**Portable hand-lever wire rope hoist, 32 kN**

**Who and why**
- Riggers, forestry crews and line builders who pull, lift, hold and lower loads where there is no power or crane.
- One person carries it to the site and works it alone.

**Targets**
- Rated pull 32 kN, on ropes from 10 to 100 m long
- At least 25 mm of rope per full back-and-forth lever stroke, at rated load
- Hand force 500 N or less, hauling and lowering; lever swing 80° or less
- Holds on wet or oiled rope (friction down to 0.1)
- Proof load 48 kN without yielding; no break below 128 kN
- Overload protection gives way between 1.2 and 2 times the rating; the load stays held and can still be lowered
- Rope freed for threading with 150 N or less by hand; a hand must not be able to drop a load
- At most 25 kg without rope and lever tube
- At most 750 mm long and 420 mm high without the tube, to fit the van rack

**Must fit**
- 16 mm steel wire rope, 16.8 mm when new at most, 14.4 mm at discard
- The user's anchor sling, up to 14 mm thick; the free rope must run clear of it
- Our lever tube: 1,200 mm long, with a socket 100 mm deep that takes a 22 × 13 mm section. Its catch locks behind a 2 mm pip on the narrow edge, 75 mm from the tip of whatever enters it

**Environment**
- Outdoors, rain and grit; oiled on site

**Business**
- 1,200 a year
- Works cost about €450
- We are a medium-sized lifting-gear maker with turning, milling, grinding, sawing, pressing, welding, heat treatment and plating. Outside suppliers offer castings, forgings, cut and formed sheet, mouldings, springs and standard hardware.

## Design

**Any length of rope, so no drum**

A drum would have to store the rope. A hundred metres of 16 mm rope packs into about 26 litres (0.016² × 100 m³), about three times the volume of the whole case I end up with, and its weight would travel with the hoist. So the rope runs straight through, and grips move it hand over hand.

One moving grip and one fixed grip would haul on every second swing only. At the brief's limits a swing delivers 500 N × 1.3 m × 1.4 rad × 0.75 efficiency = 680 J, which moves 32 kN by 21 mm. That misses 25 mm. Two grips moving opposite ways haul on both swings and need only 12.5 mm each.

**Getting 32 kN from one arm**

The hand acts 1,315 mm from the lever shaft. If the lever drove the grips directly, their pins could stand no more than 500 × 0.75 × 1,315 / 32,000 = 15.4 mm from the shaft. Half a new rope and half a 14 mm pin already fill that distance, with no metal between them.

So the lever drives a separate crank, with a window for the rope through its middle. The lever's 30 mm arm pulls a link on the crank's 76 mm arm, and the slides hang on crank pins at 33 mm. The effective arm is 33 × 30 / 76 = 13.0 mm, so the peak hand force is 32,000 × 13.0 / 1,315 / 0.75 = 423 N. A 70° swing moves each block 14.9 mm, or 29.8 mm a double stroke.

**A grip that tightens with the load**

Each block has an upper and a lower jaw joined by two cams. Clamp levers turn the cams, and the rope's own pull turns the levers. The pull acts at 68 mm and the cam offset is 12 mm, so the jaws clamp with 5.7 times the pull, or 181 kN.

Plain pins could make the same linkage, but two pins 12 mm apart can be at most 12 mm thick. In the 11 mm upper jaw each would bear 90 kN / (12 × 11) = 680 MPa. Two offset half circles of 11.5 mm radius halve that to 360 MPa, so each cam is one bar with that section.

Friction of 0.15 in the cam seats cuts the ratio to 68 / (12 + 2 × 0.15 × 11.5) = 4.4. Two plain jaws would then need a rope friction of 0.114 and slip on an oiled rope. A 65° V in the lower jaw brings the need down to 0.08.

The levers turn 31° from shut to released, which takes the jaws from a 13.1 mm round to 17.6 mm. A spring in each block starts the grip with at least 84 N (5.4 N/mm × 15.5 mm).

**Lowering and letting go**

A second lever is pinned to one block's long clamp levers and linked to the other's. Pumping it eases one grip while the other takes the load. Its outer pins stand 29 mm apart, so 500 N at the hand puts about 22 kN into the links when they stand square to the lever.

For threading, a release lever slides along the top of the case and pushes the reverse lever's middle pin, which opens both blocks together. The springs resist with about 162 N × 29 / 100 = 47 N a block at the control pins. A finger latches it open.

**Overload**

A brass pin locks the forward lever's fork to the intermediate lever. It is 8.45 mm thick, stands 27 mm from the fork's pivot and is cut in two planes. At 240 MPa in shear it breaks at 27 kN, or 578 N at the hand. That is 1.37 times the rating in mid-stroke and 1.8 times at the easiest end. The jaws and the reverse lever don't depend on it. A spare sits in the fork's shoulder.

**The case and the anchor**

The load runs from the crank through bronze bushes into the case and on to the 28 mm anchor pin. A steel shell 3 mm thick weighs 24 kg/m²; aluminium 5.5 mm thick weighs 15. With 25 kg allowed in all, I choose two aluminium halves. They swell toward the ears, which stand 42 mm apart for the sling. A curved rib leads the free rope down and out beneath the sling.

The worst crank bush carries (32 + 14) / 2 = 23 kN, or 56 MPa.

**Processes at 1,200 a year**

- **Case halves:** gravity die cast A356, heat treated to T6. This asks for draft, even walls and stock on the joint face. Bores and tracks are machined.
- **Levers, crank and jaws:** investment cast 42CrMo4. The cost aim decides this, since forging dies would be spread over too few pieces. The forward stub's neck sees 500 × 1,200 / 1,049 = 570 MPa, so it needs hardened alloy steel.
- **Slides, clamp levers and main links:** laser cut from 450 HB plate, with the pivot holes reamed. A slide bears 16 kN / (12 × 5) = 267 MPa on its pin, too much for mild steel.
- **Cams:** milled from bar.
- **Pins, bushes and rope sleeve:** turned.
- **Carry handle:** sawn tube with two welded straps.
- **Bought:** case screws and lock nuts, dowels, spring pins, linchpin, chain and handle plugs, all in standard sizes.

**Order of assembly**

1. Nest the jaws, push the cams through, and add clamp levers, springs and pins.
2. Join the forward lever to the intermediate lever, and both to the crank with the drive links.
3. Hang the blocks on the slides, screw on the shoes, then add the reverse and release levers.
4. Press the bushes into the halves and screw the handle to the rear half.
5. Lay dowels, release pin, linkage and rope sleeve into the rear half. Close with the front half and seven M8 screws.
6. Fit the anchor pin and its chain, thread a rope and proof load.

**Check against the brief**

The changes named below are not yet in the model that follows; all of them hold up its release.

- **Rope advance:** missed at rated load. It is 29.8 mm unloaded, but rope squeeze and jaw spring take an estimated third of that. The unloaded stroke must grow to 25 + 29.8 / 3 = 35 mm, by a longer crank throw and up to 80° of swing; hand force and shear pin must then be reworked. As 35 mm leaves nothing over, the loss must first be measured on loaded blocks.
- **Hand force, hauling:** 423 N at an assumed 75% efficiency, and about 423 × 35 / 29.8 × sin 35° / sin 40° = 443 N with the longer stroke over 80°; to be tested.
- **Hand force, lowering:** missed on a dry, rough rope. I estimate up to 440 N at a rope friction of 0.15, but 505 to 555 N at 0.2. The manual tells the user to keep the jaws oiled. The clamp levers' control pins must also move out from 100 mm to about 100 × 555 / 450 = 123 mm from the pivots, which adds 23 mm to the height. That aims at 450 N, because the 555 N is a guess; to be tested.
- **Lever swing:** met, 70° for hauling and about 64° for lowering, against 80°. The longer stroke takes hauling to 80° at most and lowering to about 2 × arcsin(17.5 / 29) = 74°, with the reverse lever swinging evenly to both sides.
- **Rope sizes:** met, 13.1 to 17.6 mm against 14.4 to 16.8. On a 14.4 mm rope the jaws can close 1.8 mm further; the estimated loss of 5 mm a block takes 5 × 12 / 68 = 0.9 mm.
- **Oiled rope:** holds down to 0.08 by the working above; to be tested.
- **Proof load:** missed in part. The clamp levers' keyed holes are expected to bed in slightly under the cam lips. Those levers must be thicker than 6 mm; how much, and the width it adds, is to be worked out. The other loaded parts need their sums at 48 kN too.
- **128 kN without a break:** to be tested.
- **Overload:** 1.37 to 1.8 times by working; to be tested.
- **Release force:** about 95 N plus friction; to be tested.
- **No dropped load:** missed for light loads. I estimate that even a 250 N push frees no more than about 600 N of rope pull; to be tested. That still drops 60 kg, and more once the control pins move out, so the release lever needs a lock that only a slack rope opens, yet to be worked out.
- **Mass:** met as drawn, about 21 kg against 25. What the changes add is to be worked out.
- **Size:** met, against 750 and 420 mm. It is 664 mm long, or about 690 mm with the forward lever swung toward the anchor, and at most 366 mm high, with the reverse lever upright. The higher control pins make that 366 + 23 = 389 mm, and 5° more swing toward the anchor adds about 14 mm of length.
- **Sling:** not shown. The ears leave 42 mm, but the tip of the rib that keeps the free rope below the sling clears a 14 mm sling by only about 0.8 mm. The rib's 2° draft takes 14 × tan 2° = 0.5 mm of that when the sling lies against an ear, which leaves 0.3 mm before any casting tolerance. The tip must be cut back; how far is to be worked out.
- **Lever tube:** met. On the forward lever the neck's 8 mm radius takes the last 2.5 mm of the stub. A 100 mm stub might not go fully home, and the tube's catch might not lock. That stub is therefore 103 mm long, which leaves 103 − 2.5 = 100.5 mm for the 100 mm socket.
- **Rain and grit:** to be tested. The top slot is open, so oil goes in easily, but so does dirt.
- **Cost:** not costed; quotes and shop hours must be summed against the €450. Investment castings, laser-cut plate, one stub section for both levers and standard hardware serve it.

Trade-offs I accept: the brass pin works near its yield at rated load and is a wear part, to be replaced before fatigue brings it below 1.2 times the rating; a test must set when. The bronze shoes run in the bare, oiled case. Not accepted, but open: the hand levers bend both ways at every stroke, so their fatigue life needs a type test. The forward neck's 570 × 423 / 500 = 480 MPa is near the limit of even smooth hardened 42CrMo4. One that snaps can throw the user, so both must be shot-peened before plating, which isn't in the model yet, and the manual must have them replaced after a life that the test sets. The buyer must be asked whether the tube can take a thicker stub.

design.py (build123d, millimetres) builds the pieces and their assembly, and ends with product, the parts list, where each made piece names the folder of its shop programs. Its other words: bodies: what moves as one, the first standing still; joins: how the copies of a body hold; joints: a tree, each at 0 in the pose drawn; after: joints that move first; holds_by: the pair that keeps a setting, or hand, or load; flexible: thin and springy; stops: copies that meet at the end of a range; loops: pins that close a linkage; springs: their two ends; order: each copy with the way it comes from, and how far; show: about six seconds of the product at work; stands: false if it is held, hung or bolted down; mounted: what a wall, door or bench holds; set: formed after fitting; in_place: wound, tied or threaded where it sits; yearly: how many are made in a year; spec: the ratings, loads, sizes and flows of such a product. Part 1 of 2:

FILE: design.py
"""Lever-operated pass-through wire rope hoist, 32 kN, for 16 mm rope."""
from functools import cache
from math import acos, asin, atan2, cos, degrees, radians, sin, sqrt, tan

from build123d import *


def lean(length, angle):
    """A step in the side view that leans by angle from upright toward the load."""
    return Vector(length * sin(radians(angle)), length * cos(radians(angle)))


def heading(a, b):
    return degrees(atan2(b.Y - a.Y, b.X - a.X))


def hinged(a, to_a, b, to_b):
    """The pin that joins two links from a and b, on the left of the way from a to b."""
    span = (b - a).length
    return a + lean(to_a, 90 - heading(a, b) - degrees(acos((span**2 + to_a**2 - to_b**2) / (2 * span * to_a))))


# Side view: x from the anchor pin toward the load, y up from the rope, z out from the joint face.
ROPE_D, ROPE_HEIGHT = 16, 106
RATED_PULL, HAND_FORCE, TUBE_LENGTH = 32000, 440, 1200  # rope and lever tube belong to the kit

# Case
CASE_DISCS = [((0, -1), 31), ((148, -76), 30), ((577, -76), 30), ((583, 35), 38), ((347, 82), 40), ((72, 60), 30)]
CASE_HALF, DRAFT, EDGE_R, ROOT_R, BLEND_R = 32, 2, 4, 2.5, 1.5
WALL, RIM, COLUMN_R = 5.5, 6, 9.5
ROOM = CASE_HALF - WALL
ANCHOR, LEVER_SHAFT, CRANK_SHAFT = Vector(0, -1), Vector(78, 38), Vector(137, 0)
RIB_TOP, LEVER_BOSS_TOP, CRANK_BOSS_TOP = 44, 42, 41  # ear, rib and panel are level
EAR_R, LEVER_BOSS_R, CRANK_BOSS_R, BOSS_DRAFT = 30, 20, 28, 8
RIB_PATH, RIB_W, RIB_DRAFT = [(24, 6), (138, 30), (360, 30)], 9, 12
PANEL_X, PANEL_TOP, PANEL_KNEE, PANEL_FOOT = (341, 547), 34.5, -34, -59
PLAQUE_AT, PLAQUE = (251, -10), (106, 38, 0.5)
SLOT_X, SLOT_HALF = (199, 468), 11
NOSE_END, NOSE_R = 634, 28
SCREWS = [Vector(p) for p in [(189, 94), (477, 87), (603, 54), (592, -90), (357, -97), (167, -97), (91, -23)]]
SCREW_SEAT, POCKET_R = 22, 9.5
SCREW_HOLE, SCREW_LENGTH = 8.5, 55  # through both halves, into lock nuts
# The deflector, as discs: its hollow underside leads the rope 40 down, clear of the anchor pin and a sling 14 thick round it
DEFLECTOR = [((14, -29), 2.5), ((112, -110), -120), ((102, 13.5), 3), ((62, 22), -12), ((42, 28), 3), ((6, 3), -30)]
FULCRUM_R = 7.5  # the screw column over which the rope bends is slimmer
BAY_WALL, BAY_RAMP, BAY_SLANT = 11, (34, 62), 20  # the wall swells inward toward the ears, in line with their pull
DOWELS, DOWEL_D, DOWEL_LENGTH, DOWEL_DEPTH = [Vector(45, 1), Vector(540, -98)], 8, 20, 12
DOWEL_FLOAT, RELEASE_PIN_PLAY = 0.5, 0.4  # in the front half, so that the halves close whatever their holes' distances stray
BRIDGE_X = 158  # the top rim begins here
ROPE_EXIT = 62  # the bottom rim begins here
EYE, EYE_RISE = Vector(56, 3), 6
EYE_THREAD, EYE_DEPTH = 4, 11

# Layers of the linkage, out from the rope
PLATE, LEVER_T, GAP = 5, 6, 0.25
UPPER_JAW_HALF, LOWER_JAW_HALF = 5.5, 14
INNER = LOWER_JAW_HALF + GAP  # clamp levers
OUTER = INNER + LEVER_T + GAP  # slides and links
PIN_D, PIN_END_D, PLAY, TIGHT, LEAD, CAST_ROOT_R = 14, 12, 0.1, 0.03, 0.5, 0.8
RIVET_D, RIVET_SINK, RIVET_ROOT_R = 10, 1, 0.8

# Lever stubs: both take the same 22 x 13 socket of the lever tube, whose catch locks behind the pip on their edge
STUB_W, STUB_T, STUB_LENGTH, STUB_R, NECK_R = 22, 13, 100, 2, 8
STUB_HOLE_D, STUB_HOLE, PIP_AT = 13, 64.5, 75  # places from the tip
PIP_R, PIP_HEIGHT, PIP_ROOT_R = 2.5, 2, 2.5

# Forward lever, places along it from its shaft
FORWARD_LEAN, FORWARD_SWING = 33.5, 70  # it is drawn at the end of its swing toward the load
DRIVE_ARM, FORK_PIVOT, SHEAR_AT, TONGUE_END, SPARE_AT, FORK_SHOULDER = 30, 58, 85, 92, 98.5, 104
FORWARD_NECK, FORWARD_TIP = 112, 215  # the stub is 3 longer than the tube's socket, which so stays clear of the neck's radius
TONGUE_HALF, TONGUE_R, TONGUE_ROOT_R = 13, 3, 2  # 1.5 d beside the shear pin, which pushes across the tongue
FORK_W, FORK_T, FORK_END, TONGUE_T, SHEAR_D, FORK_PIN_BORE = 27, 24, 12.5, 10, 8.5, 9
KNURL, KNURL_RISE = 3, 0.1  # holds a shear pin so that a light tap drives it out
LEVER_SHAFT_D, LEVER_BUSH_D = 14, 17
SHAFT_PIN_D, SHAFT_PIN_LENGTH = 4, 24
HAND_ARM = FORWARD_TIP - STUB_LENGTH + TUBE_LENGTH

# Crank
JOURNAL_D, CRANK_BUSH_D, COLLAR_D, CENTRE_HOLE_D = 28, 32, 31, 5
THROW, CRANK_ARM, CRANK_LEAN, EYE_R = 33, 76, 11.5, 12.5
CRANK_WINDOW, COLLAR_CLEAR = (32, 21), COLLAR_D / 2 + 0.5
SLIDE_EYE_R = THROW - COLLAR_CLEAR - 0.2
BUSH_FACE, FLANGE_T, CRANK_FLANGE_D, LEVER_FLANGE_D = OUTER + PLATE + 0.3, 1.5, 42, 22  # the crank bushes' flanges keep the slides on their pins
HUB_HALF, BUSH_SEAT = BUSH_FACE - 0.2, BUSH_FACE + FLANGE_T
DRIVE_PINS = LEVER_SHAFT + lean(DRIVE_ARM, FORWARD_LEAN), CRANK_SHAFT + lean(CRANK_ARM, CRANK_LEAN)
DRIVE_LINK, DRIVE_EYE_R = (DRIVE_PINS[1] - DRIVE_PINS[0]).length, 16
CRANK_PINS = CRANK_SHAFT - lean(THROW, CRANK_LEAN), CRANK_SHAFT + lean(THROW, CRANK_LEAN)

# Pads on the side walls stop the drive links' eyes, as (eye, its radius, way to the pad)
STOPS = [(DRIVE_PINS[1], EYE_R, 97), (LEVER_SHAFT + lean(DRIVE_ARM, FORWARD_LEAN - FORWARD_SWING), DRIVE_EYE_R, FORWARD_LEAN - FORWARD_SWING - 90)]
STOP_R, STOP_TOP, STOP_FOOT = 12, OUTER - 0.5, ROOM - 0.5

# Jaw blocks, drawn shut without a rope; places from the pivot of a clamp lever
BLOCKS, CAM_PITCH = (Vector(358.5, -40), Vector(542.5, -40)), 76  # the pivots nearer the load
PIVOTS = [(block - Vector(CAM_PITCH, 0), block) for block in BLOCKS]
LONG_PIVOTS, SHORT_PIVOTS = (PIVOTS[0][1], PIVOTS[1][0]), (PIVOTS[0][0], PIVOTS[1][1])
CAM, CONTROL, TAIL, CAM_BOSS_R = lean(68, 20), Vector(0, 100), Vector(-9, -28), 29
CAM_R, CAM_OFFSET, CAM_LIP, CAM_ROOT_R, CAM_TIP_R, KEY_PLAY, SEAT_PLAY = 11.5, 12, 6, 3, 2, 0.05, 0.1
CAM_TILT, OPENING, OVERRUN, CAM_RELIEF = -20, 31, 2, 0.5  # the jaws take a round of 13.1 when shut and of 17.6 when released; each cam stops in its windows just beyond
ECCENTRIC = lean(CAM_OFFSET / 2, 90 - CAM_TILT)  # from a cam's axis to its seat in the upper jaw
UPPER_SEAT, UPPER_LAND, UPPER_TOP, UPPER_ENDS, GROOVE_R, PAD, FLARE = 28, 6, 51, (-68, 66), 8.5, 40, (9, 2.5)
LOWER_SEAT, LOWER_FLOOR, LOWER_ENDS, HUMP_R, VEE, VEE_ROOT_R, CHANNEL_HALF = 28, -26, (-68, 79), 30, 65, 6, 8.75
ON_ROPE = round(degrees(asin((UPPER_SEAT - LOWER_SEAT) / CAM_OFFSET)) - CAM_TILT, 1)  # the clamp levers' turn on a 16 mm rope
FOOT_R, FOOT_END, FOOT_TAPER = 12, 27, 38  # of the reverse lever, which travels in the saddle of the front jaws
SHOE, SHOE_R, SHOE_SOCKET, SHOE_LEAD, TRACK_PLAY, TRACK_R = (24, 17, 8), 3, 4, 1, 0.4, 4.5
SHOE_SCREW_D, SHOE_SCREW_LENGTH, SHOE_SCREW_HOLE, SHOE_SCREW_SINK, AXLE_THREAD = 5, 12, 5.5, 11.3, 10
SHOE_LAYER = OUTER + PLATE + GAP
TRACK_FLOOR = SHOE_LAYER + SHOE[2] + 0.5

# Closing springs
SPRING_WIRE, SPRING_D, SPRING_COILS, SPRING_FREE = 2, 16, 11, 70
SEAT = TAIL - Vector(CAM_PITCH, 0)
SEAT_D, SEAT_FLAT, SEAT_HOLE, TRUNNION_D = 18, 4, 9, 8
GUIDE_SHOULDER, GUIDE_W, GUIDE_LENGTH, SPACER_D, SPACER_WALL = 31, 7, 98, 18, 1.5
SPACER_LENGTH = INNER - PLATE / 2 - GAP
SPRING_FITTED = SEAT.length - SEAT_FLAT - GUIDE_SHOULDER

# Reverse lever, places along it from its lowest pin
REVERSE_LEAN, REVERSE_PITCH, REVERSE_TIP, REVERSE_W = 26, 14.5, 200, 31
RECESSES, RECESS_W, RECESS_DEPTH = [(52, 125), (146, 187)], 14, 4
LINK_PIN_ASIDE, REVERSE_BOSS_R = 3, 10  # the middle pin stands toward the load, so that the push links pass under the top pin
REVERSE_PLACES = [Vector(0, 0), Vector(LINK_PIN_ASIDE, REVERSE_PITCH), Vector(0, 2 * REVERSE_PITCH)]
REVERSE_PINS = [LONG_PIVOTS[0] + CONTROL + place.rotate(Axis.Z, -REVERSE_LEAN) for place in REVERSE_PLACES]
REAR_CONTROL, LINK_EYE_R, HORN_R = LONG_PIVOTS[1] + CONTROL, 10, 6

# Release lever: its knob is pushed along the case toward the anchor, and at the end its finger rises in front of the release pin
KNOB_AT, KNOB_R, KNOB_HALF, RELEASE_BEND = Vector(483, 106.5), 10.5, 27, Vector(473, 109)
ALONG = (Vector(CASE_DISCS[4][0]) - Vector(CASE_DISCS[3][0])).normalized()  # up the top of the case
GUIDE_PIN, GUIDE_PIN_D, GUIDE_PIN_LENGTH, GUIDE_PLAY, RIB_R = Vector(459, 91), 6, 35, 0.3, 7  # runs in a groove on each side of the slot
GROOVE_FLOOR = GUIDE_PIN_LENGTH / 2 + 0.5
RELEASE_PIN, RELEASE_PIN_D, RELEASE_PIN_LENGTH, RELEASE_PIN_DEPTH = Vector(462, 80.5), 6, 40, 22
LATCH_LIFT, LATCH_HOOK, LATCH_DEPTH, FINGER_H = 8.5, 15, 1.2, 6  # a push of 80 N down on the knob unhooks it
PUSH_EYE_R, PUSH_WAIST, PUSH_T, LINK_PIN_D, LINK_PIN_END_D = 6.5, 6, 2.5, 6, 4
PUSH_LAYER, PUSH_LINK, KNOB = STUB_T / 2 + GAP, (GUIDE_PIN - REVERSE_PINS[1]).length, KNOB_AT - GUIDE_PIN

# Rope guide sleeve
SLEEVE_D, SLEEVE_BORE, SLEEVE_LENGTH, SLEEVE_COLLAR_D, SLEEVE_COLLAR, SLEEVE_BELL, SLEEVE_PLAY = 36, 19, 26, 44, (9, 15), 4, 0.6
MOUTH, NOSE_BORE = NOSE_END - SLEEVE_LENGTH, SLEEVE_D / 2 + SLEEVE_PLAY

# Anchor pin and its chain
ANCHOR_D, ANCHOR_HOLE, ANCHOR_ENDS, ANCHOR_LEAD, ANCHOR_TURN = 28, 28.5, (-61, 70), 2, 32
CROSS_PINS, CROSS_PIN_D, CROSS_PIN_LENGTH = (47.5, 63), 6, 50
LINCH_AT, LINCH_D, LINCH_HOLE = -49.5, 6, 6.5
RING_AT, RING_R, RING_WIRE = 55.5, 17, 2.5
CHAIN_WIRE, CHAIN_PITCH, CHAIN_W = 1.6, 23, 8
CHAIN = [Vector(p) for p in [(3, -17, 54.5), (7, -39.5, 54), (12, -62, 53), (14, -84.5, 52), (27, -100, 49), (44.5, -86.5, 45.5),
                             (50.5, -64.5, 45), (52, -41.5, 44), (55.5, -19, 42), (56, 4, 42)]]  # where the links hang in each other

# Carry handle, on the rear half
HANDLE_X, HANDLE_D, HANDLE_WALL, CAP_LENGTH = (207, 347), 25, 2, 9
STRAP_X, STRAP_W, STRAP_T, STRAP_R, STRAP_BEND, STRAP_LEG = (221, 335), 19, 4, 20, 35, 11
STRAP_FOOT, STRAP_KNEE, STRAP_SCREWS, STRAP_HOLE, STRAP_SINK, WASHER_T = 50, 121, (62, 88), 6.6, 13.5, 1.6
STRAP_MIDDLE = Vector(CASE_HALF + STRAP_T + STRAP_R, STRAP_KNEE) + lean(STRAP_R + STRAP_T / 2, STRAP_BEND - 90)
HANDLE_AXIS = STRAP_MIDDLE + lean(STRAP_LEG + HANDLE_D / 2, STRAP_BEND)  # behind the joint face, above the rope

LOW = (Align.CENTER, Align.CENTER, Align.MIN)


def belt(*discs):
    """The face inside a belt laid anticlockwise round (centre, radius) discs; a negative radius is a hollow corner."""
    discs, runs = [(Vector(c), r) for c, r in discs], []
    for (a, ra), (b, rb) in zip(discs, discs[1:] + discs[:1]):
        way = radians(heading(a, b)) + asin((ra - rb) / (b - a).length)
        out = Vector(sin(way), -cos(way))
        runs.append(Edge.make_line(a + out * ra, b + out * rb))
    bends = [Edge.make_tangent_arc(p @ 1, p % 1, q @ 0) for p, q in zip(runs, runs[1:] + runs[:1])]
    return Face(Wire([edge for pair in zip(runs, bends) for edge in pair]))


def spine(*discs):
    """A belt round (y, radius) discs that stand in a row on the y axis."""
    return belt(*[((0, y), r) for y, r in discs + discs[-2:0:-1]])


def bent_bar(path, width, radius):
    """A round-ended band along a path of three points."""
    a, b, c = map(Vector, path)
    if (b - a).cross(c - b).Z < 0:
        a, c = c, a
    inward = ((a - b).normalized() + (c - b).normalized()).normalized()
    centre = b + inward * (radius + width / 2) / inward.cross((a - b).normalized()).length
    return belt((a, width / 2), (centre, radius + width), (c, width / 2), (centre, -radius))


def crank_lean(forward_lean):
    """How far the crank leans for a lean of the forward lever."""
    return 90 - heading(CRANK_SHAFT, hinged(LEVER_SHAFT + lean(DRIVE_ARM, forward_lean), DRIVE_LINK, CRANK_SHAFT, CRANK_ARM))


def opened(place, angle):
    """A place on a clamp lever that has turned by angle from shut."""
    return place.rotate(Axis.Z, angle)


def release_travel(angle):
    """How far the release lever has slid when both blocks have opened by angle."""
    to_pin = REVERSE_PINS[1] + opened(CONTROL, angle) - CONTROL - GUIDE_PIN
    return round(to_pin.dot(ALONG) - sqrt(PUSH_LINK**2 - to_pin.cross(ALONG).length ** 2), 1)


SLIDE_TRAVEL = round(THROW * (sin(radians(CRANK_LEAN)) - sin(radians(crank_lean(FORWARD_LEAN - FORWARD_SWING)))), 1)
TRACK_LENGTH = SHOE[0] + SLIDE_TRAVEL + 2  # the shoes never reach the ends
TRACKS = [pivot + Vector(way * SLIDE_TRAVEL / 2, 0) for pivot, way in zip(LONG_PIVOTS, (1, -1))]
REVERSE_LINK, NEAREST = (REAR_CONTROL - REVERSE_PINS[2]).length, REVERSE_PINS[0] + Vector(2 * SLIDE_TRAVEL, 0)
SWUNG_PIN = hinged(NEAREST, 2 * REVERSE_PITCH, REAR_CONTROL, REVERSE_LINK)
REVERSE_SWING = round(heading(NEAREST, SWUNG_PIN) - heading(*REVERSE_PINS[::2]) + heading(REVERSE_PINS[2], REAR_CONTROL) - heading(SWUNG_PIN, REAR_CONTROL), 1)  # against its links
LATCHED = release_travel(OPENING)
RELEASE_TRAVEL = round(LATCHED + LATCH_DEPTH + 0.5, 1)


def drafted(face, z0, z1, draft=DRAFT, edge=0):
    """A face raised from z0 to z1 with draft, its far edge rounded."""
    with BuildPart(mode=Mode.PRIVATE) as block:
        extrude(face.moved(Pos(0, 0, z0)), amount=abs(z1 - z0), dir=(0, 0, z1 - z0))
        sides = block.faces().filter_by(lambda f: abs(f.normal_at().Z) < 0.5)
        add(block.part.solid().draft(sides, Plane((0, 0, z0), z_dir=(0, 0, z1 - z0)), draft), mode=Mode.REPLACE)
        if edge:
            fillet(level(block, z1), edge)
    return block.part


def disc(centre, radius):
    return Face(Wire.make_circle(radius)).moved(Pos(centre))


def level(shape, z):
    return shape.edges().filter_by_position(Axis.Z, z - 0.01, z + 0.01)


@cache
def case_room():
    """The hollow of a case half; it is open round the anchor pin and the forward lever."""
    with BuildSketch() as plan:
        add(belt(*[(c, r - RIM) for c, r in CASE_DISCS]))
        Polygon((-60, -100), (ROPE_EXIT - 20, -100), (ROPE_EXIT + 12, -40), (BRIDGE_X, 60), (BRIDGE_X, 160), (-60, 160), align=None)
        with Locations(SCREWS[:-1] + DOWELS[1:]):
            Circle(COLUMN_R, mode=Mode.SUBTRACT)
        add(belt((GUIDE_PIN + ALONG * RELEASE_TRAVEL, RIB_R), (GUIDE_PIN, RIB_R)), mode=Mode.SUBTRACT)
        add(belt((RELEASE_PIN, RIB_R - 1), (SCREWS[1], COLUMN_R - 1), (GUIDE_PIN, RIB_R - 1)), mode=Mode.SUBTRACT)
        for step in (-5, 7, -2):  # rounds the hollow corners to 5 and the proud ones to 2
            offset(amount=step)
        add([disc(SCREWS[-1], FULCRUM_R), belt(*DEFLECTOR)], mode=Mode.SUBTRACT)
    with BuildPart() as room:
        add(drafted(plan.face(), 0, ROOM + 1))
        with BuildSketch(Plane.XZ.rotated((0, 0, BAY_SLANT))) as side:
            Polygon((-120, -1), (700, -1), (700, ROOM), (BAY_RAMP[1], ROOM), (BAY_RAMP[0], CASE_HALF - BAY_WALL), (-120, CASE_HALF - BAY_WALL), align=None)
            fillet(side.vertices().filter_by_position(Axis.X, *BAY_RAMP), 40)
        extrude(amount=400, both=True, mode=Mode.INTERSECT)
        fillet(room.edges().filter_by(lambda e: e.center().Z > 0.7 * ROOM and abs((e % 0).dot(lean(1, -BAY_SLANT))) < 0.9999), ROOT_R)
    return room.part


@cache
def case_relief():
    """Long rib, shaft bosses and raised panel, blended into the side wall."""
    (left, right), rise = PANEL_X, RIB_TOP - CASE_HALF
    with BuildPart() as panel:
        with BuildSketch(Plane.XY.offset(CASE_HALF)):
            Polygon((left, PANEL_FOOT), (right, PANEL_FOOT), (right, PANEL_TOP), (left, PANEL_TOP), align=None)
        with BuildSketch(Plane.XY.offset(RIB_TOP)):
            top = PANEL_TOP - rise * tan(radians(RIB_DRAFT))
            Polygon((left + 5, PANEL_KNEE), (right - 4, PANEL_KNEE), (right - 4, top), (left + 5, top), align=None)
        loft(ruled=True)
        fillet(panel.edges().filter_by(lambda e: abs((e % 0).Z) > 0.1 and e.center().X > right - 5), 4)
    with BuildPart() as relief:
        add(drafted(bent_bar(RIB_PATH, RIB_W, 40), CASE_HALF, RIB_TOP, RIB_DRAFT))
        add(panel.part)
        fillet(level(relief, RIB_TOP), 1)
        add(drafted(belt((LEVER_SHAFT, LEVER_BOSS_R), ((61, 14), 3), ((97, 21), 3)), CASE_HALF, LEVER_BOSS_TOP, BOSS_DRAFT, 1.5))
        add(drafted(belt((CRANK_SHAFT, CRANK_BOSS_R), ((161, 30), 3), ((140, 30), 3), ((113, 25), 3)), CASE_HALF, CRANK_BOSS_TOP, BOSS_DRAFT, 1.5))
        with Locations((300, 0, CASE_HALF - 2)):
            Box(700, 200, 2, align=LOW)
        fillet([e for e in level(relief, CASE_HALF) if e.length < 400 and abs(e.center().Y) < 90 and 0 < e.center().X < 600], ROOT_R)
        split(bisect_by=Plane.XY.offset(CASE_HALF))
    return relief.part


def pocket_plan(screw):
    """A screw's pocket: round, and open toward the rim where the screw stands near it."""
    way = belt(*CASE_DISCS).outer_wire().closest_points(screw)[0] - screw
    if way.length > 2 * POCKET_R:
        return disc(screw, POCKET_R)
    return belt((screw, POCKET_R), (screw + way.normalized() * 20, POCKET_R + 3))

@cache
def case_outside():
    """A case half before it is hollowed; the outside is toward +z."""
    with BuildPart() as case:
        add(drafted(belt(*CASE_DISCS), 0, CASE_HALF, edge=EDGE_R))
        add(case_relief())
        add(drafted(disc(ANCHOR, EAR_R), ROOM, RIB_TOP, 3, ROOT_R))
        fillet(case.edges(Select.NEW), BLEND_R)
        with BuildSketch(Plane((*PLAQUE_AT, CASE_HALF))):
            Rectangle(*PLAQUE[:2])
        extrude(amount=PLAQUE[2], taper=DRAFT)
        with BuildSketch():
            Polygon((MOUTH, 0), (NOSE_END, 0), (NOSE_END, NOSE_BORE), (NOSE_END - 1, NOSE_R - 2), (NOSE_END - 3, NOSE_R), (MOUTH, NOSE_R + 2), align=None)
        revolve(axis=Axis.X, revolution_arc=180)
        fillet([edge for edge in case.edges(Select.NEW) if edge.center().Z > 0.1], BLEND_R)
        add([drafted(pocket_plan(screw), CASE_HALF + 1, SCREW_SEAT, 3, BLEND_R) for screw in SCREWS], mode=Mode.SUBTRACT)
    return case.part

@cache
def case_casting():
    """What both case halves have in common before they are drilled."""
    with BuildPart() as hollow:
        add(case_room())
        # Bosses behind the screw pockets
        for screw in SCREWS:
            add(drafted(disc(screw, POCKET_R + 5), ROOM + 0.5, SCREW_SEAT - WALL, 5, 2), mode=Mode.SUBTRACT)
            fillet(hollow.edges(Select.NEW), BLEND_R)
        # Stop pads
        for eye, r, way in STOPS:
            add(drafted(belt((eye + lean(r - 2, way), STOP_R), (eye + lean(r + 10, way + 8), STOP_R - 4)), ROOM + 0.5, STOP_TOP, 5, 1), mode=Mode.SUBTRACT)
            fillet(hollow.edges(Select.NEW), BLEND_R)
        # Bore of the nose, with a groove for the collar of the rope guide
        with BuildSketch() as bore:
            a, b, r = MOUTH + SLEEVE_COLLAR[0] - SLEEVE_PLAY, MOUTH + SLEEVE_COLLAR[1] + SLEEVE_PLAY, SLEEVE_COLLAR_D / 2 + BLEND_R
            Polygon((MOUTH - 4, 0), (NOSE_END + 1, 0), (NOSE_END + 1, NOSE_BORE), (b + 0.3, NOSE_BORE), (b, r), (a, r), (a - 0.3, NOSE_BORE), (MOUTH - 4, NOSE_BORE), align=None)
            fillet(bore.vertices().group_by(Axis.Y)[-1], BLEND_R)
        revolve(axis=Axis.X, revolution_arc=180)
        # Lever slot
        add(drafted(belt(*[((x, y), 2) for x, y in [(SLOT_X[0] + 2, 92), (380, 70), (SLOT_X[1] - 2.5, 70), (SLOT_X[1] - 2, 135), (SLOT_X[0] + 2, 135)]]), 0, SLOT_HALF))
        # The back of the panel
        add(drafted(belt(*[((x, y), 6) for x, y in [(PANEL_X[0] + 16, -7), (PANEL_X[1] - 16, -7), (PANEL_X[1] - 16, 20), (PANEL_X[0] + 16, 20)]]),
                    ROOM, RIB_TOP - WALL, 5, ROOT_R))
    return case_outside() - hollow.part


def guide_groove():
    """Milled from the solid; its ends stop the release lever."""
    return belt(*[(GUIDE_PIN + ALONG * along, GUIDE_PIN_D / 2 + GUIDE_PLAY) for along in (GUIDE_PLAY, RELEASE_TRAVEL - GUIDE_PLAY)])


def dowel_slot():
    """For the second dowel: it points at the first, and fits across its width only."""
    along = (DOWELS[1] - DOWELS[0]).normalized() * DOWEL_FLOAT
    return belt((DOWELS[1] - along, DOWEL_D / 2), (DOWELS[1] + along, DOWEL_D / 2))


def case_holes():
    """Bores, seats, stop faces, the release lever's groove and the tracks, the same in both halves."""
    with BuildPart() as holes:
        for places, d in [([ANCHOR], ANCHOR_HOLE), ([LEVER_SHAFT], LEVER_BUSH_D), ([CRANK_SHAFT], CRANK_BUSH_D), (SCREWS, SCREW_HOLE)]:
            with Locations(places):
                Cylinder(d / 2, RIB_TOP, align=LOW)
        for places, d, depth in [([RELEASE_PIN], RELEASE_PIN_D, RELEASE_PIN_DEPTH), (DOWELS, DOWEL_D, DOWEL_DEPTH),
                                 ([CRANK_SHAFT], CRANK_FLANGE_D + 1, BUSH_SEAT), ([LEVER_SHAFT], LEVER_FLANGE_D + 1, BUSH_SEAT)]:
            with Locations(places):
                Cylinder(d / 2, depth, align=LOW)
        extrude(guide_groove(), GROOVE_FLOOR)
        for eye, r, _ in STOPS:
            with Locations(eye):
                Cylinder(r + PLAY, STOP_FOOT, align=LOW)
        with BuildSketch():
            with Locations(TRACKS):
                RectangleRounded(TRACK_LENGTH, SHOE[1] + TRACK_PLAY, TRACK_R)
        extrude(amount=TRACK_FLOOR)
    return holes.part


def make_front_case():
    with BuildPart() as case:
        add(case_casting())
        add(case_holes(), mode=Mode.SUBTRACT)
        extrude(dowel_slot(), DOWEL_DEPTH, mode=Mode.SUBTRACT)
        with Locations(RELEASE_PIN):
            Cylinder((RELEASE_PIN_D + RELEASE_PIN_PLAY) / 2, RELEASE_PIN_DEPTH, align=LOW, mode=Mode.SUBTRACT)
        with Locations((EYE.X, EYE.Y, CASE_HALF)):
            Hole(EYE_THREAD / 2, EYE_DEPTH)
    return case.part


def make_rear_case():
    # The mirror image, with the outside toward -z and countersunk holes for the handle
    with BuildPart() as case:
        add(mirror(case_casting() - case_holes(), Plane.XY, mode=Mode.PRIVATE))
        with Locations([(x, y, -ROOM) for x in STRAP_X for y in STRAP_SCREWS]):
            CounterSinkHole(STRAP_HOLE / 2, STRAP_SINK / 2, WALL, 90)
    return case.part


def turned(*outline):
    """A round piece on the z axis, from its (radius, z) outline."""
    with BuildPart() as piece:
        with BuildSketch(Plane.XZ):
            Polygon(*outline, align=None)
        revolve(axis=Axis.Z)
    return piece.part


def pin_outline(*steps, lead=LEAD):
    """Half of a pin from its middle outward, as (radius, z), from (diameter, end) steps."""
    points, z = [], 0
    for d, end in steps:
        points, z = points + [(d / 2, z), (d / 2, end)], end
    return points[1:-1] + [(d / 2, z - lead), (d / 2 - lead, z)]


def pin(*steps, bore=0, lead=LEAD):
    half = pin_outline(*steps, lead=lead) + [(bore / 2, steps[-1][1])]
    return turned(*half, *[(r, -z) for r, z in reversed(half)])


# Shouldered pins: the middle is the bearing, and the ends sit in a pair of plates, which lift off them unless they are riveted
PIVOT_PIN = [(PIN_D - PLAY, OUTER), (PIN_END_D - 0.04, OUTER + PLATE)]
SHOE_AXLE = [PIVOT_PIN[0], (PIVOT_PIN[1][0], SHOE_LAYER + SHOE_SOCKET)]
RIVET_PIN = [PIVOT_PIN[0], (RIVET_D - 0.04, OUTER + PLATE)]
LINK_PIN, LINK_HEAD = [(LINK_PIN_D - PLAY, PUSH_LAYER), (LINK_PIN_END_D - 0.04, PUSH_LAYER + PUSH_T)], (5.8, 1)
STOP_PIN = [(PIN_D - PLAY, OUTER + PLATE)]  # plain, under the reverse lever; it floats between the side walls
SPRING_SEAT = [(SEAT_D, LOWER_JAW_HALF), (TRUNNION_D - PLAY, INNER + LEVER_T)]
LEVER_AXLE = [(LEVER_SHAFT_D - PLAY, LEVER_BOSS_TOP - 0.5)]
JOURNAL = [(COLLAR_D, HUB_HALF), (JOURNAL_D - PLAY, CRANK_BOSS_TOP)]
FORK_PIN = [(PIN_D + TIGHT + 0.01, FORK_T / 2)]
SHEAR_PIN, SHEAR_LENGTH = SHEAR_D - 0.05, FORK_T - 1
CRANK_BUSH = JOURNAL_D, CRANK_BUSH_D + 2 * TIGHT, CRANK_FLANGE_D, CRANK_BOSS_TOP - BUSH_FACE
LEVER_BUSH = LEVER_SHAFT_D, LEVER_BUSH_D + 2 * TIGHT, LEVER_FLANGE_D, LEVER_BOSS_TOP - BUSH_FACE


def make_pivot_pin():
    return pin(*PIVOT_PIN)


def make_shoe_axle():
    with BuildPart() as axle:
        add(pin(*SHOE_AXLE))
        with Locations(*[Plane((0, 0, way * SHOE_AXLE[1][1]), z_dir=(0, 0, way)) for way in (1, -1)]):
            Hole(SHOE_SCREW_D / 2, AXLE_THREAD)
    return axle.part


def riveted(steps, *head):
    """A shouldered pin whose ends are upset; head is their outline."""
    (body, shoulder), (d, _) = steps
    half = [(body / 2, shoulder), (d / 2, shoulder), *head, (0, head[-1][1])]
    return turned(*half, *[(r, -z) for r, z in reversed(half)])


def rooted(rivet):
    """Rounds the corners at a rivet pin's shoulders; the links' inner countersinks clear them."""
    return fillet([level(rivet, way * OUTER).sort_by(SortBy.RADIUS)[0] for way in (1, -1)], RIVET_ROOT_R)


def make_rivet_pin():
    d, end = RIVET_PIN[1]
    return rooted(riveted(RIVET_PIN, (d / 2, end - RIVET_SINK), (RIVET_D / 2 + RIVET_SINK, end)))


def make_stop_pin():
    return pin(*STOP_PIN)


def make_link_pin():
    (d, end), (head, high) = LINK_PIN[1], LINK_HEAD
    return riveted(LINK_PIN, (d / 2, end), (head / 2, end), (head / 2 - 0.5, end + high))


def make_lever_shaft():
    with BuildPart() as shaft:
        add(pin(*LEVER_AXLE))
        with Locations(Plane.YZ):
            Hole(SHAFT_PIN_D / 2)
    return shaft.part


def make_fork_pin():
    return pin(*FORK_PIN, bore=FORK_PIN_BORE)


def make_shear_pin():
    """A push fit, knurled at one end."""
    r, knurl, half = SHEAR_PIN / 2, SHEAR_PIN / 2 + KNURL_RISE / 2, SHEAR_LENGTH / 2
    return turned((0, -half), (r - LEAD, -half), (r, LEAD - half), (r, half - KNURL), (knurl, half - KNURL), (knurl, half - LEAD), (knurl - LEAD, half), (0, half))


def bush(bore, d, flange, length):
    """Its flange stands on z = 0, and its bore has a lead-in there."""
    return turned((bore / 2, LEAD), (bore / 2 + LEAD, 0), (flange / 2, 0), (flange / 2, FLANGE_T), (d / 2, FLANGE_T), (d / 2, length - LEAD), (d / 2 - LEAD, length), (bore / 2, length))


def make_crank_bush():
    return bush(*CRANK_BUSH)


def make_lever_bush():
    return bush(*LEVER_BUSH)


def make_spacer():
    with BuildPart() as spacer:
        Cylinder(SPACER_D / 2, SPACER_LENGTH)
        Hole(SPACER_D / 2 - SPACER_WALL)
    return spacer.part


def make_spring_seat():
    """Swivels between the tails of a pair of clamp levers; the guide slides through it, and the spring bears on its flat."""
    with BuildPart() as seat:
        add(pin(*SPRING_SEAT))
        with Locations((-SEAT_FLAT, 0)):
            Box(SEAT_D, SEAT_D, 2 * LOWER_JAW_HALF, align=(Align.MAX, Align.CENTER, Align.CENTER), mode=Mode.SUBTRACT)
        with Locations(Plane.YZ):
            Hole(SEAT_HOLE / 2)
    return seat.part


def make_spring():
    with BuildPart() as spring:
        Cylinder(SPRING_D / 2, SPRING_FITTED, align=LOW)
        Hole(SPRING_D / 2 - SPRING_WIRE)
    return spring.part


def make_rope_guide():
    """Bell-mouthed sleeve for 16 mm rope; z runs toward the load."""
    bore, r, collar, (a, b) = SLEEVE_BORE / 2, SLEEVE_D / 2, SLEEVE_COLLAR_D / 2, SLEEVE_COLLAR
    with BuildPart() as sleeve:
        with BuildSketch(Plane.XZ) as section:
            Polygon((bore, 0), (r, 0), (r, a), (collar, a), (collar, b), (r, b), (r, SLEEVE_LENGTH), (bore, SLEEVE_LENGTH), align=None)
            fillet(section.vertices().group_by(Axis.X)[1].sort_by(Axis.Y)[1:3], 0.8)
            chamfer(section.vertices().group_by(Axis.X)[1].sort_by(Axis.Y)[::3], LEAD)
            fillet(section.vertices().group_by(Axis.X)[0], SLEEVE_BELL)
        revolve(axis=Axis.Z)
    return sleeve.part


def make_anchor_pin():
    with BuildPart() as anchor:
        (far, near), r, lead = ANCHOR_ENDS, ANCHOR_D / 2, ANCHOR_LEAD
        add(turned((0, far), (r - lead, far), (r, far + lead), (r, near - lead), (r - lead, near), (0, near)))
        for z, d in [*[(z, CROSS_PIN_D) for z in CROSS_PINS], (LINCH_AT, LINCH_HOLE)]:
            with Locations(Plane.YZ.shift_origin((0, 0, z))):
                Hole(d / 2)
    return anchor.part


def plate(outline, holes, thickness=PLATE):
    """A flat piece on z = 0, with (centre, diameter) holes."""
    with BuildPart() as flat:
        with BuildSketch():
            add(outline)
            add([disc(centre, d / 2) for centre, d in holes], mode=Mode.SUBTRACT)
        extrude(amount=thickness)
    return flat.part


def make_front_slide():
    crank, (short, long) = CRANK_PINS[0], PIVOTS[0]
    belly = short + Vector(-8, -1), 22
    outline = belt((crank, SLIDE_EYE_R), belly, (long, 15), belly, (CRANK_SHAFT + Vector(0, 0.2), -COLLAR_CLEAR))
    return plate(outline, [(p, PIN_END_D) for p in (crank, long, short)])


def make_rear_slide():
    """Runs over the front slide and past the ends of all four cams, then drops to the pivots of the rear block."""
    crank, (long, short) = CRANK_PINS[1], PIVOTS[1]
    collar = crank - lean(THROW, crank_lean(FORWARD_LEAN - FORWARD_SWING))
    outline = belt((crank, SLIDE_EYE_R), (collar, -COLLAR_CLEAR), ((285, 18), 30), ((400, -46), -30), (long, 15), (short, 15),
                   (short + Vector(16, 56), 8), ((330, 127), -100), ((215, 10), 32))
    return plate(outline, [(p, PIN_END_D) for p in (crank, long, short)])


def keyed_hole(play=KEY_PLAY):
    return cam_section(play).moved(Pos(CAM) * Rot(0, 0, CAM_TILT))


def clamp_lever(*controls):
    """Pivots in the slides, is keyed on a cam, and has a tail for the spring seat; the long one has an ear for a control pin."""
    outline = belt((TAIL, 10), (CAM, CAM_BOSS_R), *[(place, EYE_R - 1) for place in controls])
    with BuildPart() as lever:
        add(plate(outline, [(TAIL, TRUNNION_D), *[(place, PIN_D) for place in ((0, 0), *controls)]], LEVER_T))
        extrude(keyed_hole(), LEVER_T, dir=(0, 0, 1), mode=Mode.SUBTRACT)
    return lever.part


def make_long_lever():
    return clamp_lever(CONTROL)


def make_short_lever():
    return clamp_lever()


def link(outline, ends):
    """Its holes are countersunk from both faces, so that it serves on either side."""
    with BuildPart() as flat:
        add(plate(outline, []))
        with Locations(*[Plane((*tuple(Vector(end))[:2], z), z_dir=(0, 0, way)) for end in ends for z, way in [(0, -1), (PLATE, 1)]]):
            CounterSinkHole(RIVET_D / 2, RIVET_D / 2 + RIVET_SINK, PLATE, 90)
    return flat.part


def make_drive_link():
    ends = (0, 0), (DRIVE_LINK, 0)
    return link(belt(*zip(ends, (DRIVE_EYE_R, EYE_R))), ends)


def make_reverse_link():
    """Straight from pin to pin; two horns meet the stop pin at the ends of the reverse lever's swing."""
    top, stop = REVERSE_PINS[2], (PIN_D + 0.2) / 2
    swung = lambda angle: top - lean(2 * REVERSE_PITCH, REVERSE_LEAN + angle)
    beyond = degrees(2 * asin((stop + HORN_R + 0.2) / (4 * REVERSE_PITCH)))
    outline = belt((top, EYE_R), (swung(beyond), HORN_R), (swung(0), -stop), (swung(-REVERSE_SWING), -stop), (swung(-REVERSE_SWING - beyond), HORN_R),
                   (REAR_CONTROL, LINK_EYE_R))
    return link(outline, (top, REAR_CONTROL))


def make_push_link():
    """Its waist clears the reverse lever's top pin and the release pin."""
    ends = (0, 0), (PUSH_LINK, 0)
    waist = lambda x, side: ((x, side * (PUSH_WAIST / 2 + 8)), -8)
    outline = belt((ends[0], PUSH_EYE_R), waist(10, -1), waist(PUSH_LINK - 10, -1), (ends[1], PUSH_EYE_R), waist(PUSH_LINK - 10, 1), waist(10, 1))
    return plate(outline, [(ends[0], LINK_PIN_END_D), (ends[1], GUIDE_PIN_D + PLAY)], PUSH_T)


def make_spring_guide():
    """Its eye sits on a pivot pin; the spring goes over the blade and bears on the shoulders."""
    with BuildSketch() as outline:
        Circle(10)
        with Locations((GUIDE_SHOULDER / 2, 0)):
            RectangleRounded(GUIDE_SHOULDER, SPRING_D + 1, 1)
        with Locations((GUIDE_LENGTH / 2, 0)):
            RectangleRounded(GUIDE_LENGTH, GUIDE_W, 2)
    return plate(outline.face(), [((0, 0), PIN_D + 0.2)])


def make_shoe():
    """Screwed onto the end of its axle, where it keeps the slide on; its outer edge leads it into the track."""
    with BuildPart() as shoe:
        with BuildSketch():
            RectangleRounded(*SHOE[:2], SHOE_R)
        extrude(amount=SHOE[2])
        chamfer(level(shoe, SHOE[2]), SHOE_LEAD)
        Cylinder(PIN_END_D / 2, SHOE_SOCKET, align=LOW, mode=Mode.SUBTRACT)
        with Locations((0, 0, SHOE[2])):
            CounterSinkHole(SHOE_SCREW_HOLE / 2, SHOE_SCREW_SINK / 2, SHOE[2], 90)
    return shoe.part


def cam_section(play=0):
    """Two offset half circles, each carried on into a lip: the upper lifts the lower jaw, the lower presses the upper jaw."""
    with BuildSketch(mode=Mode.PRIVATE) as half:
        Circle(CAM_R)
        split(bisect_by=Plane((0, -CAM_LIP), z_dir=(0, 1, 0)))
    with BuildSketch(mode=Mode.PRIVATE) as section:
        with PolarLocations(-CAM_OFFSET / 2, 2):
            add(half.sketch)
        fillet(section.vertices().filter_by(lambda v: abs(v.X) > CAM_R), CAM_TIP_R)
        fillet(section.vertices().filter_by(lambda v: abs(v.X) < CAM_R), CAM_ROOT_R)
        if play:
            offset(amount=play)
    return section.face()


def make_cam():
    return extrude(cam_section(), INNER + LEVER_T, both=True)


def cam_window(stock):
    """In the upper jaw, round a seat: a wall that follows the cam's other half, and a flat that ends its opening. The lower jaw has it upside down."""
    seat, tilt, corner = CAM_R + SEAT_PLAY - stock, CAM_TILT + OPENING + OVERRUN, 4.5
    wall = [(opened(Vector(-CAM_OFFSET, 0), angle), CAM_R + CAM_RELIEF) for angle in (CAM_TILT, CAM_TILT + ON_ROPE)]
    flat = [(opened(Vector(x, corner - CAM_LIP), tilt), corner) for x in (3.5 - CAM_OFFSET - CAM_R, 0)]
    with BuildSketch(mode=Mode.PRIVATE) as window:
        add(belt(*wall, *flat))
        Circle(seat)
        fillet(window.vertices().sort_by_distance(opened(Vector(-seat, -CAM_LIP), tilt))[0], CAM_ROOT_R + 0.5 + 2 * stock)
    return window.face()


def seats(height):
    return [Vector(way * CAM_PITCH / 2, height) for way in (-1, 1)]

def flared(section, pads, way):
    """A groove of this (y, z) section along a jaw: it bears on the rope over (from, to) pads and falls away beside them; way is 1 in the upper jaw."""
    (run, rise), face = FLARE, Plane.YZ * section
    path = [Vector(x, way * y) for a, b in pads for x, y in [(a - run, rise), (a, 0), (b, 0), (b + run, rise)]]
    path = [Vector(-120, way * rise), *path, Vector(120, way * rise)]
    with BuildPart(mode=Mode.PRIVATE) as groove:
        for a, b in zip(path, path[1:]):
            extrude(face.moved(Pos(a)), (b - a).length, dir=b - a)
    return groove.part


def upper_groove():
    """Round, with rounded edges. It bears under the cams only, so that the jaw is not bent between them."""
    with BuildSketch(mode=Mode.PRIVATE) as section:
        with Locations((ROPE_D / 2 - GROOVE_R, 0)):
            Circle(GROOVE_R)
        Polygon((0, -9), (UPPER_LAND + 4, -9), (2, 0), (UPPER_LAND + 4, 9), (0, 9), align=None)
        fillet([v for v in section.vertices() if v.X > UPPER_LAND and 3 < abs(v.Y) < UPPER_JAW_HALF], 1)
    return flared(section.face(), [(seat.X - PAD / 2, seat.X + PAD / 2) for seat in seats(0)], 1)

def upper_jaw(stock=0):
    """A bar with a round groove; stock is left in its seats."""
    (left, right), seat = UPPER_ENDS, seats(UPPER_SEAT)[1]
    foot = seat + opened(CONTROL - CAM - ECCENTRIC, OPENING + OVERRUN)
    with BuildPart() as jaw:
        with BuildSketch():
            add(belt(((left + 3, UPPER_LAND + 3), 3), ((right - 3, UPPER_LAND + 3), 3), ((right - 16, UPPER_TOP - 16), 16), ((27, UPPER_TOP - 16), 16),
                     (foot, -FOOT_R - 1), ((-38, UPPER_TOP - 15), 15), ((left + 16, UPPER_TOP - 16), 16)))
            with Locations(seats(UPPER_SEAT)):
                add(cam_window(stock), mode=Mode.SUBTRACT)
        extrude(amount=UPPER_JAW_HALF, both=True)
        add(upper_groove(), mode=Mode.SUBTRACT)
    return jaw.part


def make_upper_jaw():
    return upper_jaw()


def jaw_channel():
    """Between the lower jaw's cheeks: a V for the rope, room for it above, and the slot for the upper jaw."""
    apex, flank, cheek = -ROPE_D / 2 / sin(radians(VEE / 2)), CHANNEL_HALF / tan(radians(VEE / 2)), UPPER_JAW_HALF + GAP + 0.05
    with BuildSketch(mode=Mode.PRIVATE) as vee:
        Polygon((apex, 0), (apex + flank, -CHANNEL_HALF), (2, -CHANNEL_HALF), (2, CHANNEL_HALF), (apex + flank, CHANNEL_HALF), align=None)
        fillet(vee.vertices().sort_by(Axis.X)[0], VEE_ROOT_R)
    with BuildSketch(mode=Mode.PRIVATE) as slot:
        side = [(apex + flank, CHANNEL_HALF), (4.5, CHANNEL_HALF), (10, cheek), (70, cheek)]
        Polygon(*[(y, -z) for y, z in side], *reversed(side), align=None)
        fillet(slot.vertices().group_by(Axis.X)[1], 5)
    return flared(vee.face(), [(LOWER_ENDS[0] + FLARE[0], LOWER_ENDS[1] - FLARE[0])], -1) + extrude(Plane.YZ * slot.face(), 120, both=True)


def lower_jaw(stock=0):
    """A U section round the upper jaw, with a hump over each cam; stock is left in its seats."""
    (left, right), (first, second), low = LOWER_ENDS, seats(LOWER_SEAT), LOWER_FLOOR + 4
    saddle = second + opened(CONTROL - CAM + ECCENTRIC, OPENING + OVERRUN)
    with BuildPart() as jaw:
        with BuildSketch():
            add(belt(((left + 4, low), 4), ((right - 4, low), 4), ((right - 28, LOWER_SEAT + 2.5), 28), (second, HUMP_R),
                     (saddle, -PIN_D / 2 - 0.5), (first + Vector(12, 6), 24.5), (first, HUMP_R)))
            with Locations(first, second):
                add(cam_window(stock), rotation=180, mode=Mode.SUBTRACT)
        extrude(amount=LOWER_JAW_HALF, both=True)
        add(jaw_channel(), mode=Mode.SUBTRACT)
    return jaw.part


def make_lower_jaw():
    return lower_jaw()


def slab(outline, half, edge=1.5):
    """A face made thick on both sides of z = 0, with rounded edges."""
    with BuildPart() as piece:
        extrude(outline, half, both=True)
        fillet(level(piece, half) + level(piece, -half), edge)
    return piece.part


def drilled(casting, holes):
    """A casting with (place, diameter) holes right through along z."""
    with BuildPart() as piece:
        add(casting)
        for place, d in holes:
            with Locations(place):
                Hole(d / 2)
    return piece.part


CRANK_HOLES = [((0, y), PIN_D) for y in (-THROW, THROW, CRANK_ARM)]
INTERMEDIATE_HOLES = [((0, 0), LEVER_SHAFT_D), ((0, DRIVE_ARM), PIN_D), ((0, FORK_PIVOT), PIN_D + 0.15), ((0, SHEAR_AT), SHEAR_D + PLAY)]
FORWARD_HOLES = [((0, FORK_PIVOT), PIN_D), ((0, SHEAR_AT), SHEAR_D)]
REVERSE_HOLES = list(zip(REVERSE_PLACES, (PIN_D, LINK_PIN_D, PIN_D)))
RELEASE_HOLES = [((0, 0), GUIDE_PIN_D + PLAY)]


def crank_body():
    """The rope passes through its middle; y runs up the drive arm."""
    with BuildPart() as crank:
        add(slab(spine((-THROW, 14), (0, 21), (THROW, 17)), OUTER - GAP))
        add(slab(spine((THROW, 15), (CRANK_ARM, EYE_R)), 11))
        fillet(crank.edges(Select.NEW), CAST_ROOT_R)
        Cylinder(COLLAR_D / 2, 2 * HUB_HALF)
        fillet(crank.edges(Select.NEW), CAST_ROOT_R)
        with BuildSketch(Plane.YZ):
            RectangleRounded(*CRANK_WINDOW, 6)
        extrude(amount=30, both=True, mode=Mode.SUBTRACT)
    return crank.part


def make_crank():
    centre = CENTRE_HOLE_D / 2
    journal = turned((0, HUB_HALF), *pin_outline(*JOURNAL)[1:], (centre, CRANK_BOSS_TOP), (0, CRANK_BOSS_TOP - centre))
    return drilled(crank_body() + [journal, Rot(180, 0, 0) * journal], CRANK_HOLES)


def intermediate_casting():
    """Hub on the lever shaft, boss for the drive links, and a tongue for the fork; y runs along it."""
    r = FORK_W / 2
    with BuildPart() as lever:
        with BuildSketch() as side:
            add(spine((0, r), (DRIVE_ARM, r)))
            add(disc((0, FORK_PIVOT), FORK_END + 1), mode=Mode.SUBTRACT)
            fillet(side.vertices().filter_by_position(Axis.Y, DRIVE_ARM + 2, FORK_PIVOT), 2)
        extrude(amount=FORK_T / 2, both=True)
        add(pin((LEVER_FLANGE_D, HUB_HALF)))
        fillet(lever.edges(Select.NEW), CAST_ROOT_R)
        with BuildSketch() as tongue:
            add(spine((DRIVE_ARM, r - 1), (FORK_PIVOT, r), (SHEAR_AT, TONGUE_HALF)))
            add(disc((0, FORK_PIVOT), TONGUE_END - FORK_PIVOT) + disc((0, DRIVE_ARM), r), mode=Mode.INTERSECT)
            fillet(tongue.vertices().group_by(Axis.Y)[-1], TONGUE_R)
        extrude(amount=TONGUE_T / 2, both=True)
        fillet(lever.edges(Select.NEW).filter_by(Plane.XY), TONGUE_ROOT_R)
    return lever.part


def make_intermediate_lever():
    return drilled(intermediate_casting(), INTERMEDIATE_HOLES) - Plane.YZ * Cylinder(SHAFT_PIN_D / 2, FORK_W + 1)


def pip(tip):
    """A dome that is cast on a stub's edge, on the parting line."""
    return Pos(PIP_R - PIP_HEIGHT - STUB_W / 2, tip - PIP_AT) * Sphere(PIP_R, mode=Mode.PRIVATE)


def fork_gap():
    """Room for the tongue, which swings idle in it once the pin has sheared."""
    return slab(disc((0, FORK_PIVOT), TONGUE_END - FORK_PIVOT + 0.5), TONGUE_T / 2 + GAP, CAST_ROOT_R)


def forward_casting():
    """A stub with a fork; y runs along it from the lever shaft."""
    across = lambda y: Plane((0, y), x_dir=(1, 0, 0), z_dir=(0, 1, 0))
    neck, side, gap = FORWARD_NECK, FORK_W / 2 - 3, fork_gap()
    outline = belt(((0, FORK_PIVOT), FORK_END), ((side, FORK_PIVOT + 8), 3), ((side, neck), 3), ((-side, neck), 3), ((-side, FORK_PIVOT + 8), 3))
    with BuildPart() as lever:
        add(slab(outline, FORK_T / 2, STUB_R))
        split(bisect_by=across(FORK_SHOULDER), keep=Keep.BOTTOM)
        for y, w, t in [(FORK_SHOULDER, FORK_W, FORK_T), (neck, STUB_W, STUB_T)]:
            with BuildSketch(across(y)):
                RectangleRounded(w, t, STUB_R)
        loft(ruled=True)
        extrude(lever.faces().sort_by(Axis.Y)[-1], FORWARD_TIP - neck)
        fillet(lever.edges().group_by(Axis.Y)[-1], STUB_R - 0.2)
        fillet(lever.edges().filter_by_position(Axis.Y, neck - 0.01, neck + 0.01), NECK_R)
        add(pip(FORWARD_TIP))
        fillet(lever.edges(Select.NEW), PIP_ROOT_R)
        add(gap, mode=Mode.SUBTRACT)
        with Locations((0, FORWARD_TIP - STUB_HOLE)):
            Hole(STUB_HOLE_D / 2)
    return lever.part


def make_forward_lever():
    """A cross hole in the fork's shoulder keeps a spare shear pin."""
    spare = Plane((0, SPARE_AT), z_dir=(1, 0, 0)) * Cylinder(SHEAR_D / 2, FORK_W)
    return drilled(forward_casting(), FORWARD_HOLES) - spare


def reverse_casting():
    """y runs along it from the pin of the front block; its foot stands between the cheeks of the lower jaw."""
    shoulder, wide, slim = REVERSE_TIP - STUB_LENGTH, REVERSE_W / 2, STUB_W / 2
    side = [((wide - 3, shoulder - 9), 3), ((slim + NECK_R, shoulder), -NECK_R), ((slim - 3, REVERSE_TIP - 3), 3)]
    side = [((wide - 14, FOOT_TAPER), 14), *side]
    with BuildPart() as lever:
        add(slab(belt(((0, 0), FOOT_R), *side, *[((-x, y), r) for (x, y), r in reversed(side)]), STUB_T / 2, STUB_R))
        add(pip(REVERSE_TIP))
        fillet(lever.edges(Select.NEW), PIP_ROOT_R)
        with BuildSketch(Plane.YZ):  # thins the foot
            Polygon((-FOOT_R - 1, UPPER_JAW_HALF), (FOOT_END, UPPER_JAW_HALF), (FOOT_END + 5, STUB_T / 2 + 0.5), (-FOOT_R - 1, STUB_T / 2 + 0.5), align=None)
            mirror(about=Plane.XZ)
        extrude(amount=wide, both=True, mode=Mode.SUBTRACT)
        # The top pin's boss keeps the full thickness
        add([drafted(disc(REVERSE_PLACES[2], REVERSE_BOSS_R), way * UPPER_JAW_HALF, way * STUB_T / 2, 45) for way in (1, -1)])
        for a, b in RECESSES:
            recess = spine((a + RECESS_W / 2, RECESS_W / 2), (b - RECESS_W / 2, RECESS_W / 2))
            add([drafted(recess, way * STUB_T / 2, way * (STUB_T / 2 - RECESS_DEPTH), 20, 2) for way in (1, -1)], mode=Mode.SUBTRACT)
        with Locations((0, REVERSE_TIP - STUB_HOLE)):
            Hole(STUB_HOLE_D / 2)
    return lever.part


def make_reverse_lever():
    return drilled(reverse_casting(), REVERSE_HOLES)


def release_casting():
    """Its guide pin is the origin. The finger runs under the release pin, and has a notch for it in its tip."""
    bend, r, down, release_pin = RELEASE_BEND - GUIDE_PIN, RELEASE_PIN_D / 2, ALONG.rotate(Axis.Z, 90), RELEASE_PIN - GUIDE_PIN
    notch = (release_pin - ALONG * LATCHED).rotate(Axis.Z, -LATCH_LIFT)
    tip = lambda step: notch + step.rotate(Axis.Z, heading(Vector(0, 0), notch))
    underside = release_pin + down * (r + 1.2 + FINGER_H)
    arm = belt(((-17, 2), 5), (underside + ALONG * 6 - down * 6, 6), (underside - ALONG * 45 + down * 10, -10), (tip(Vector(1, -4.5)), 2.5), (tip(Vector(-3, 2.3)), 2.5),
               (release_pin, -r - 1.2), ((0, 0), PUSH_EYE_R), (bend + Vector(-1, -13), -6), (KNOB, 6), (bend, 7))
    with BuildPart() as lever:
        add(slab(arm, STUB_T / 2))
        add(slab(disc(KNOB, KNOB_R), KNOB_HALF, KNOB_R - 3))
        fillet(lever.edges(Select.NEW), CAST_ROOT_R)
        extrude(belt((notch, r), (tip(Vector(8, 0)), r), (tip(lean(8, LATCH_HOOK)), r)), STUB_T, both=True, mode=Mode.SUBTRACT)
    return lever.part


def make_release_lever():
    return drilled(release_casting(), RELEASE_HOLES)


def make_handle_tube():
    with BuildPart() as tube:
        Cylinder(HANDLE_D / 2, HANDLE_X[1] - HANDLE_X[0], align=LOW)
        Hole(HANDLE_D / 2 - HANDLE_WALL)
    return tube.part


def make_handle_strap():
    """Lies on z = 0 along x from its foot, and curves up at the end."""
    straight = STRAP_KNEE - STRAP_FOOT
    with BuildPart() as strap:
        with BuildSketch(Plane.XZ):
            with BuildLine():
                flat = Line((0, STRAP_T / 2), (straight, STRAP_T / 2))
                bend = JernArc(flat @ 1, flat % 1, STRAP_R + STRAP_T / 2, STRAP_BEND)
                PolarLine(bend @ 1, STRAP_LEG, STRAP_BEND)
            trace(line_width=STRAP_T)
        extrude(amount=STRAP_W / 2, both=True)
        with Locations([(y - STRAP_FOOT, 0) for y in STRAP_SCREWS]):
            Hole(STRAP_HOLE / 2)
    return strap.part
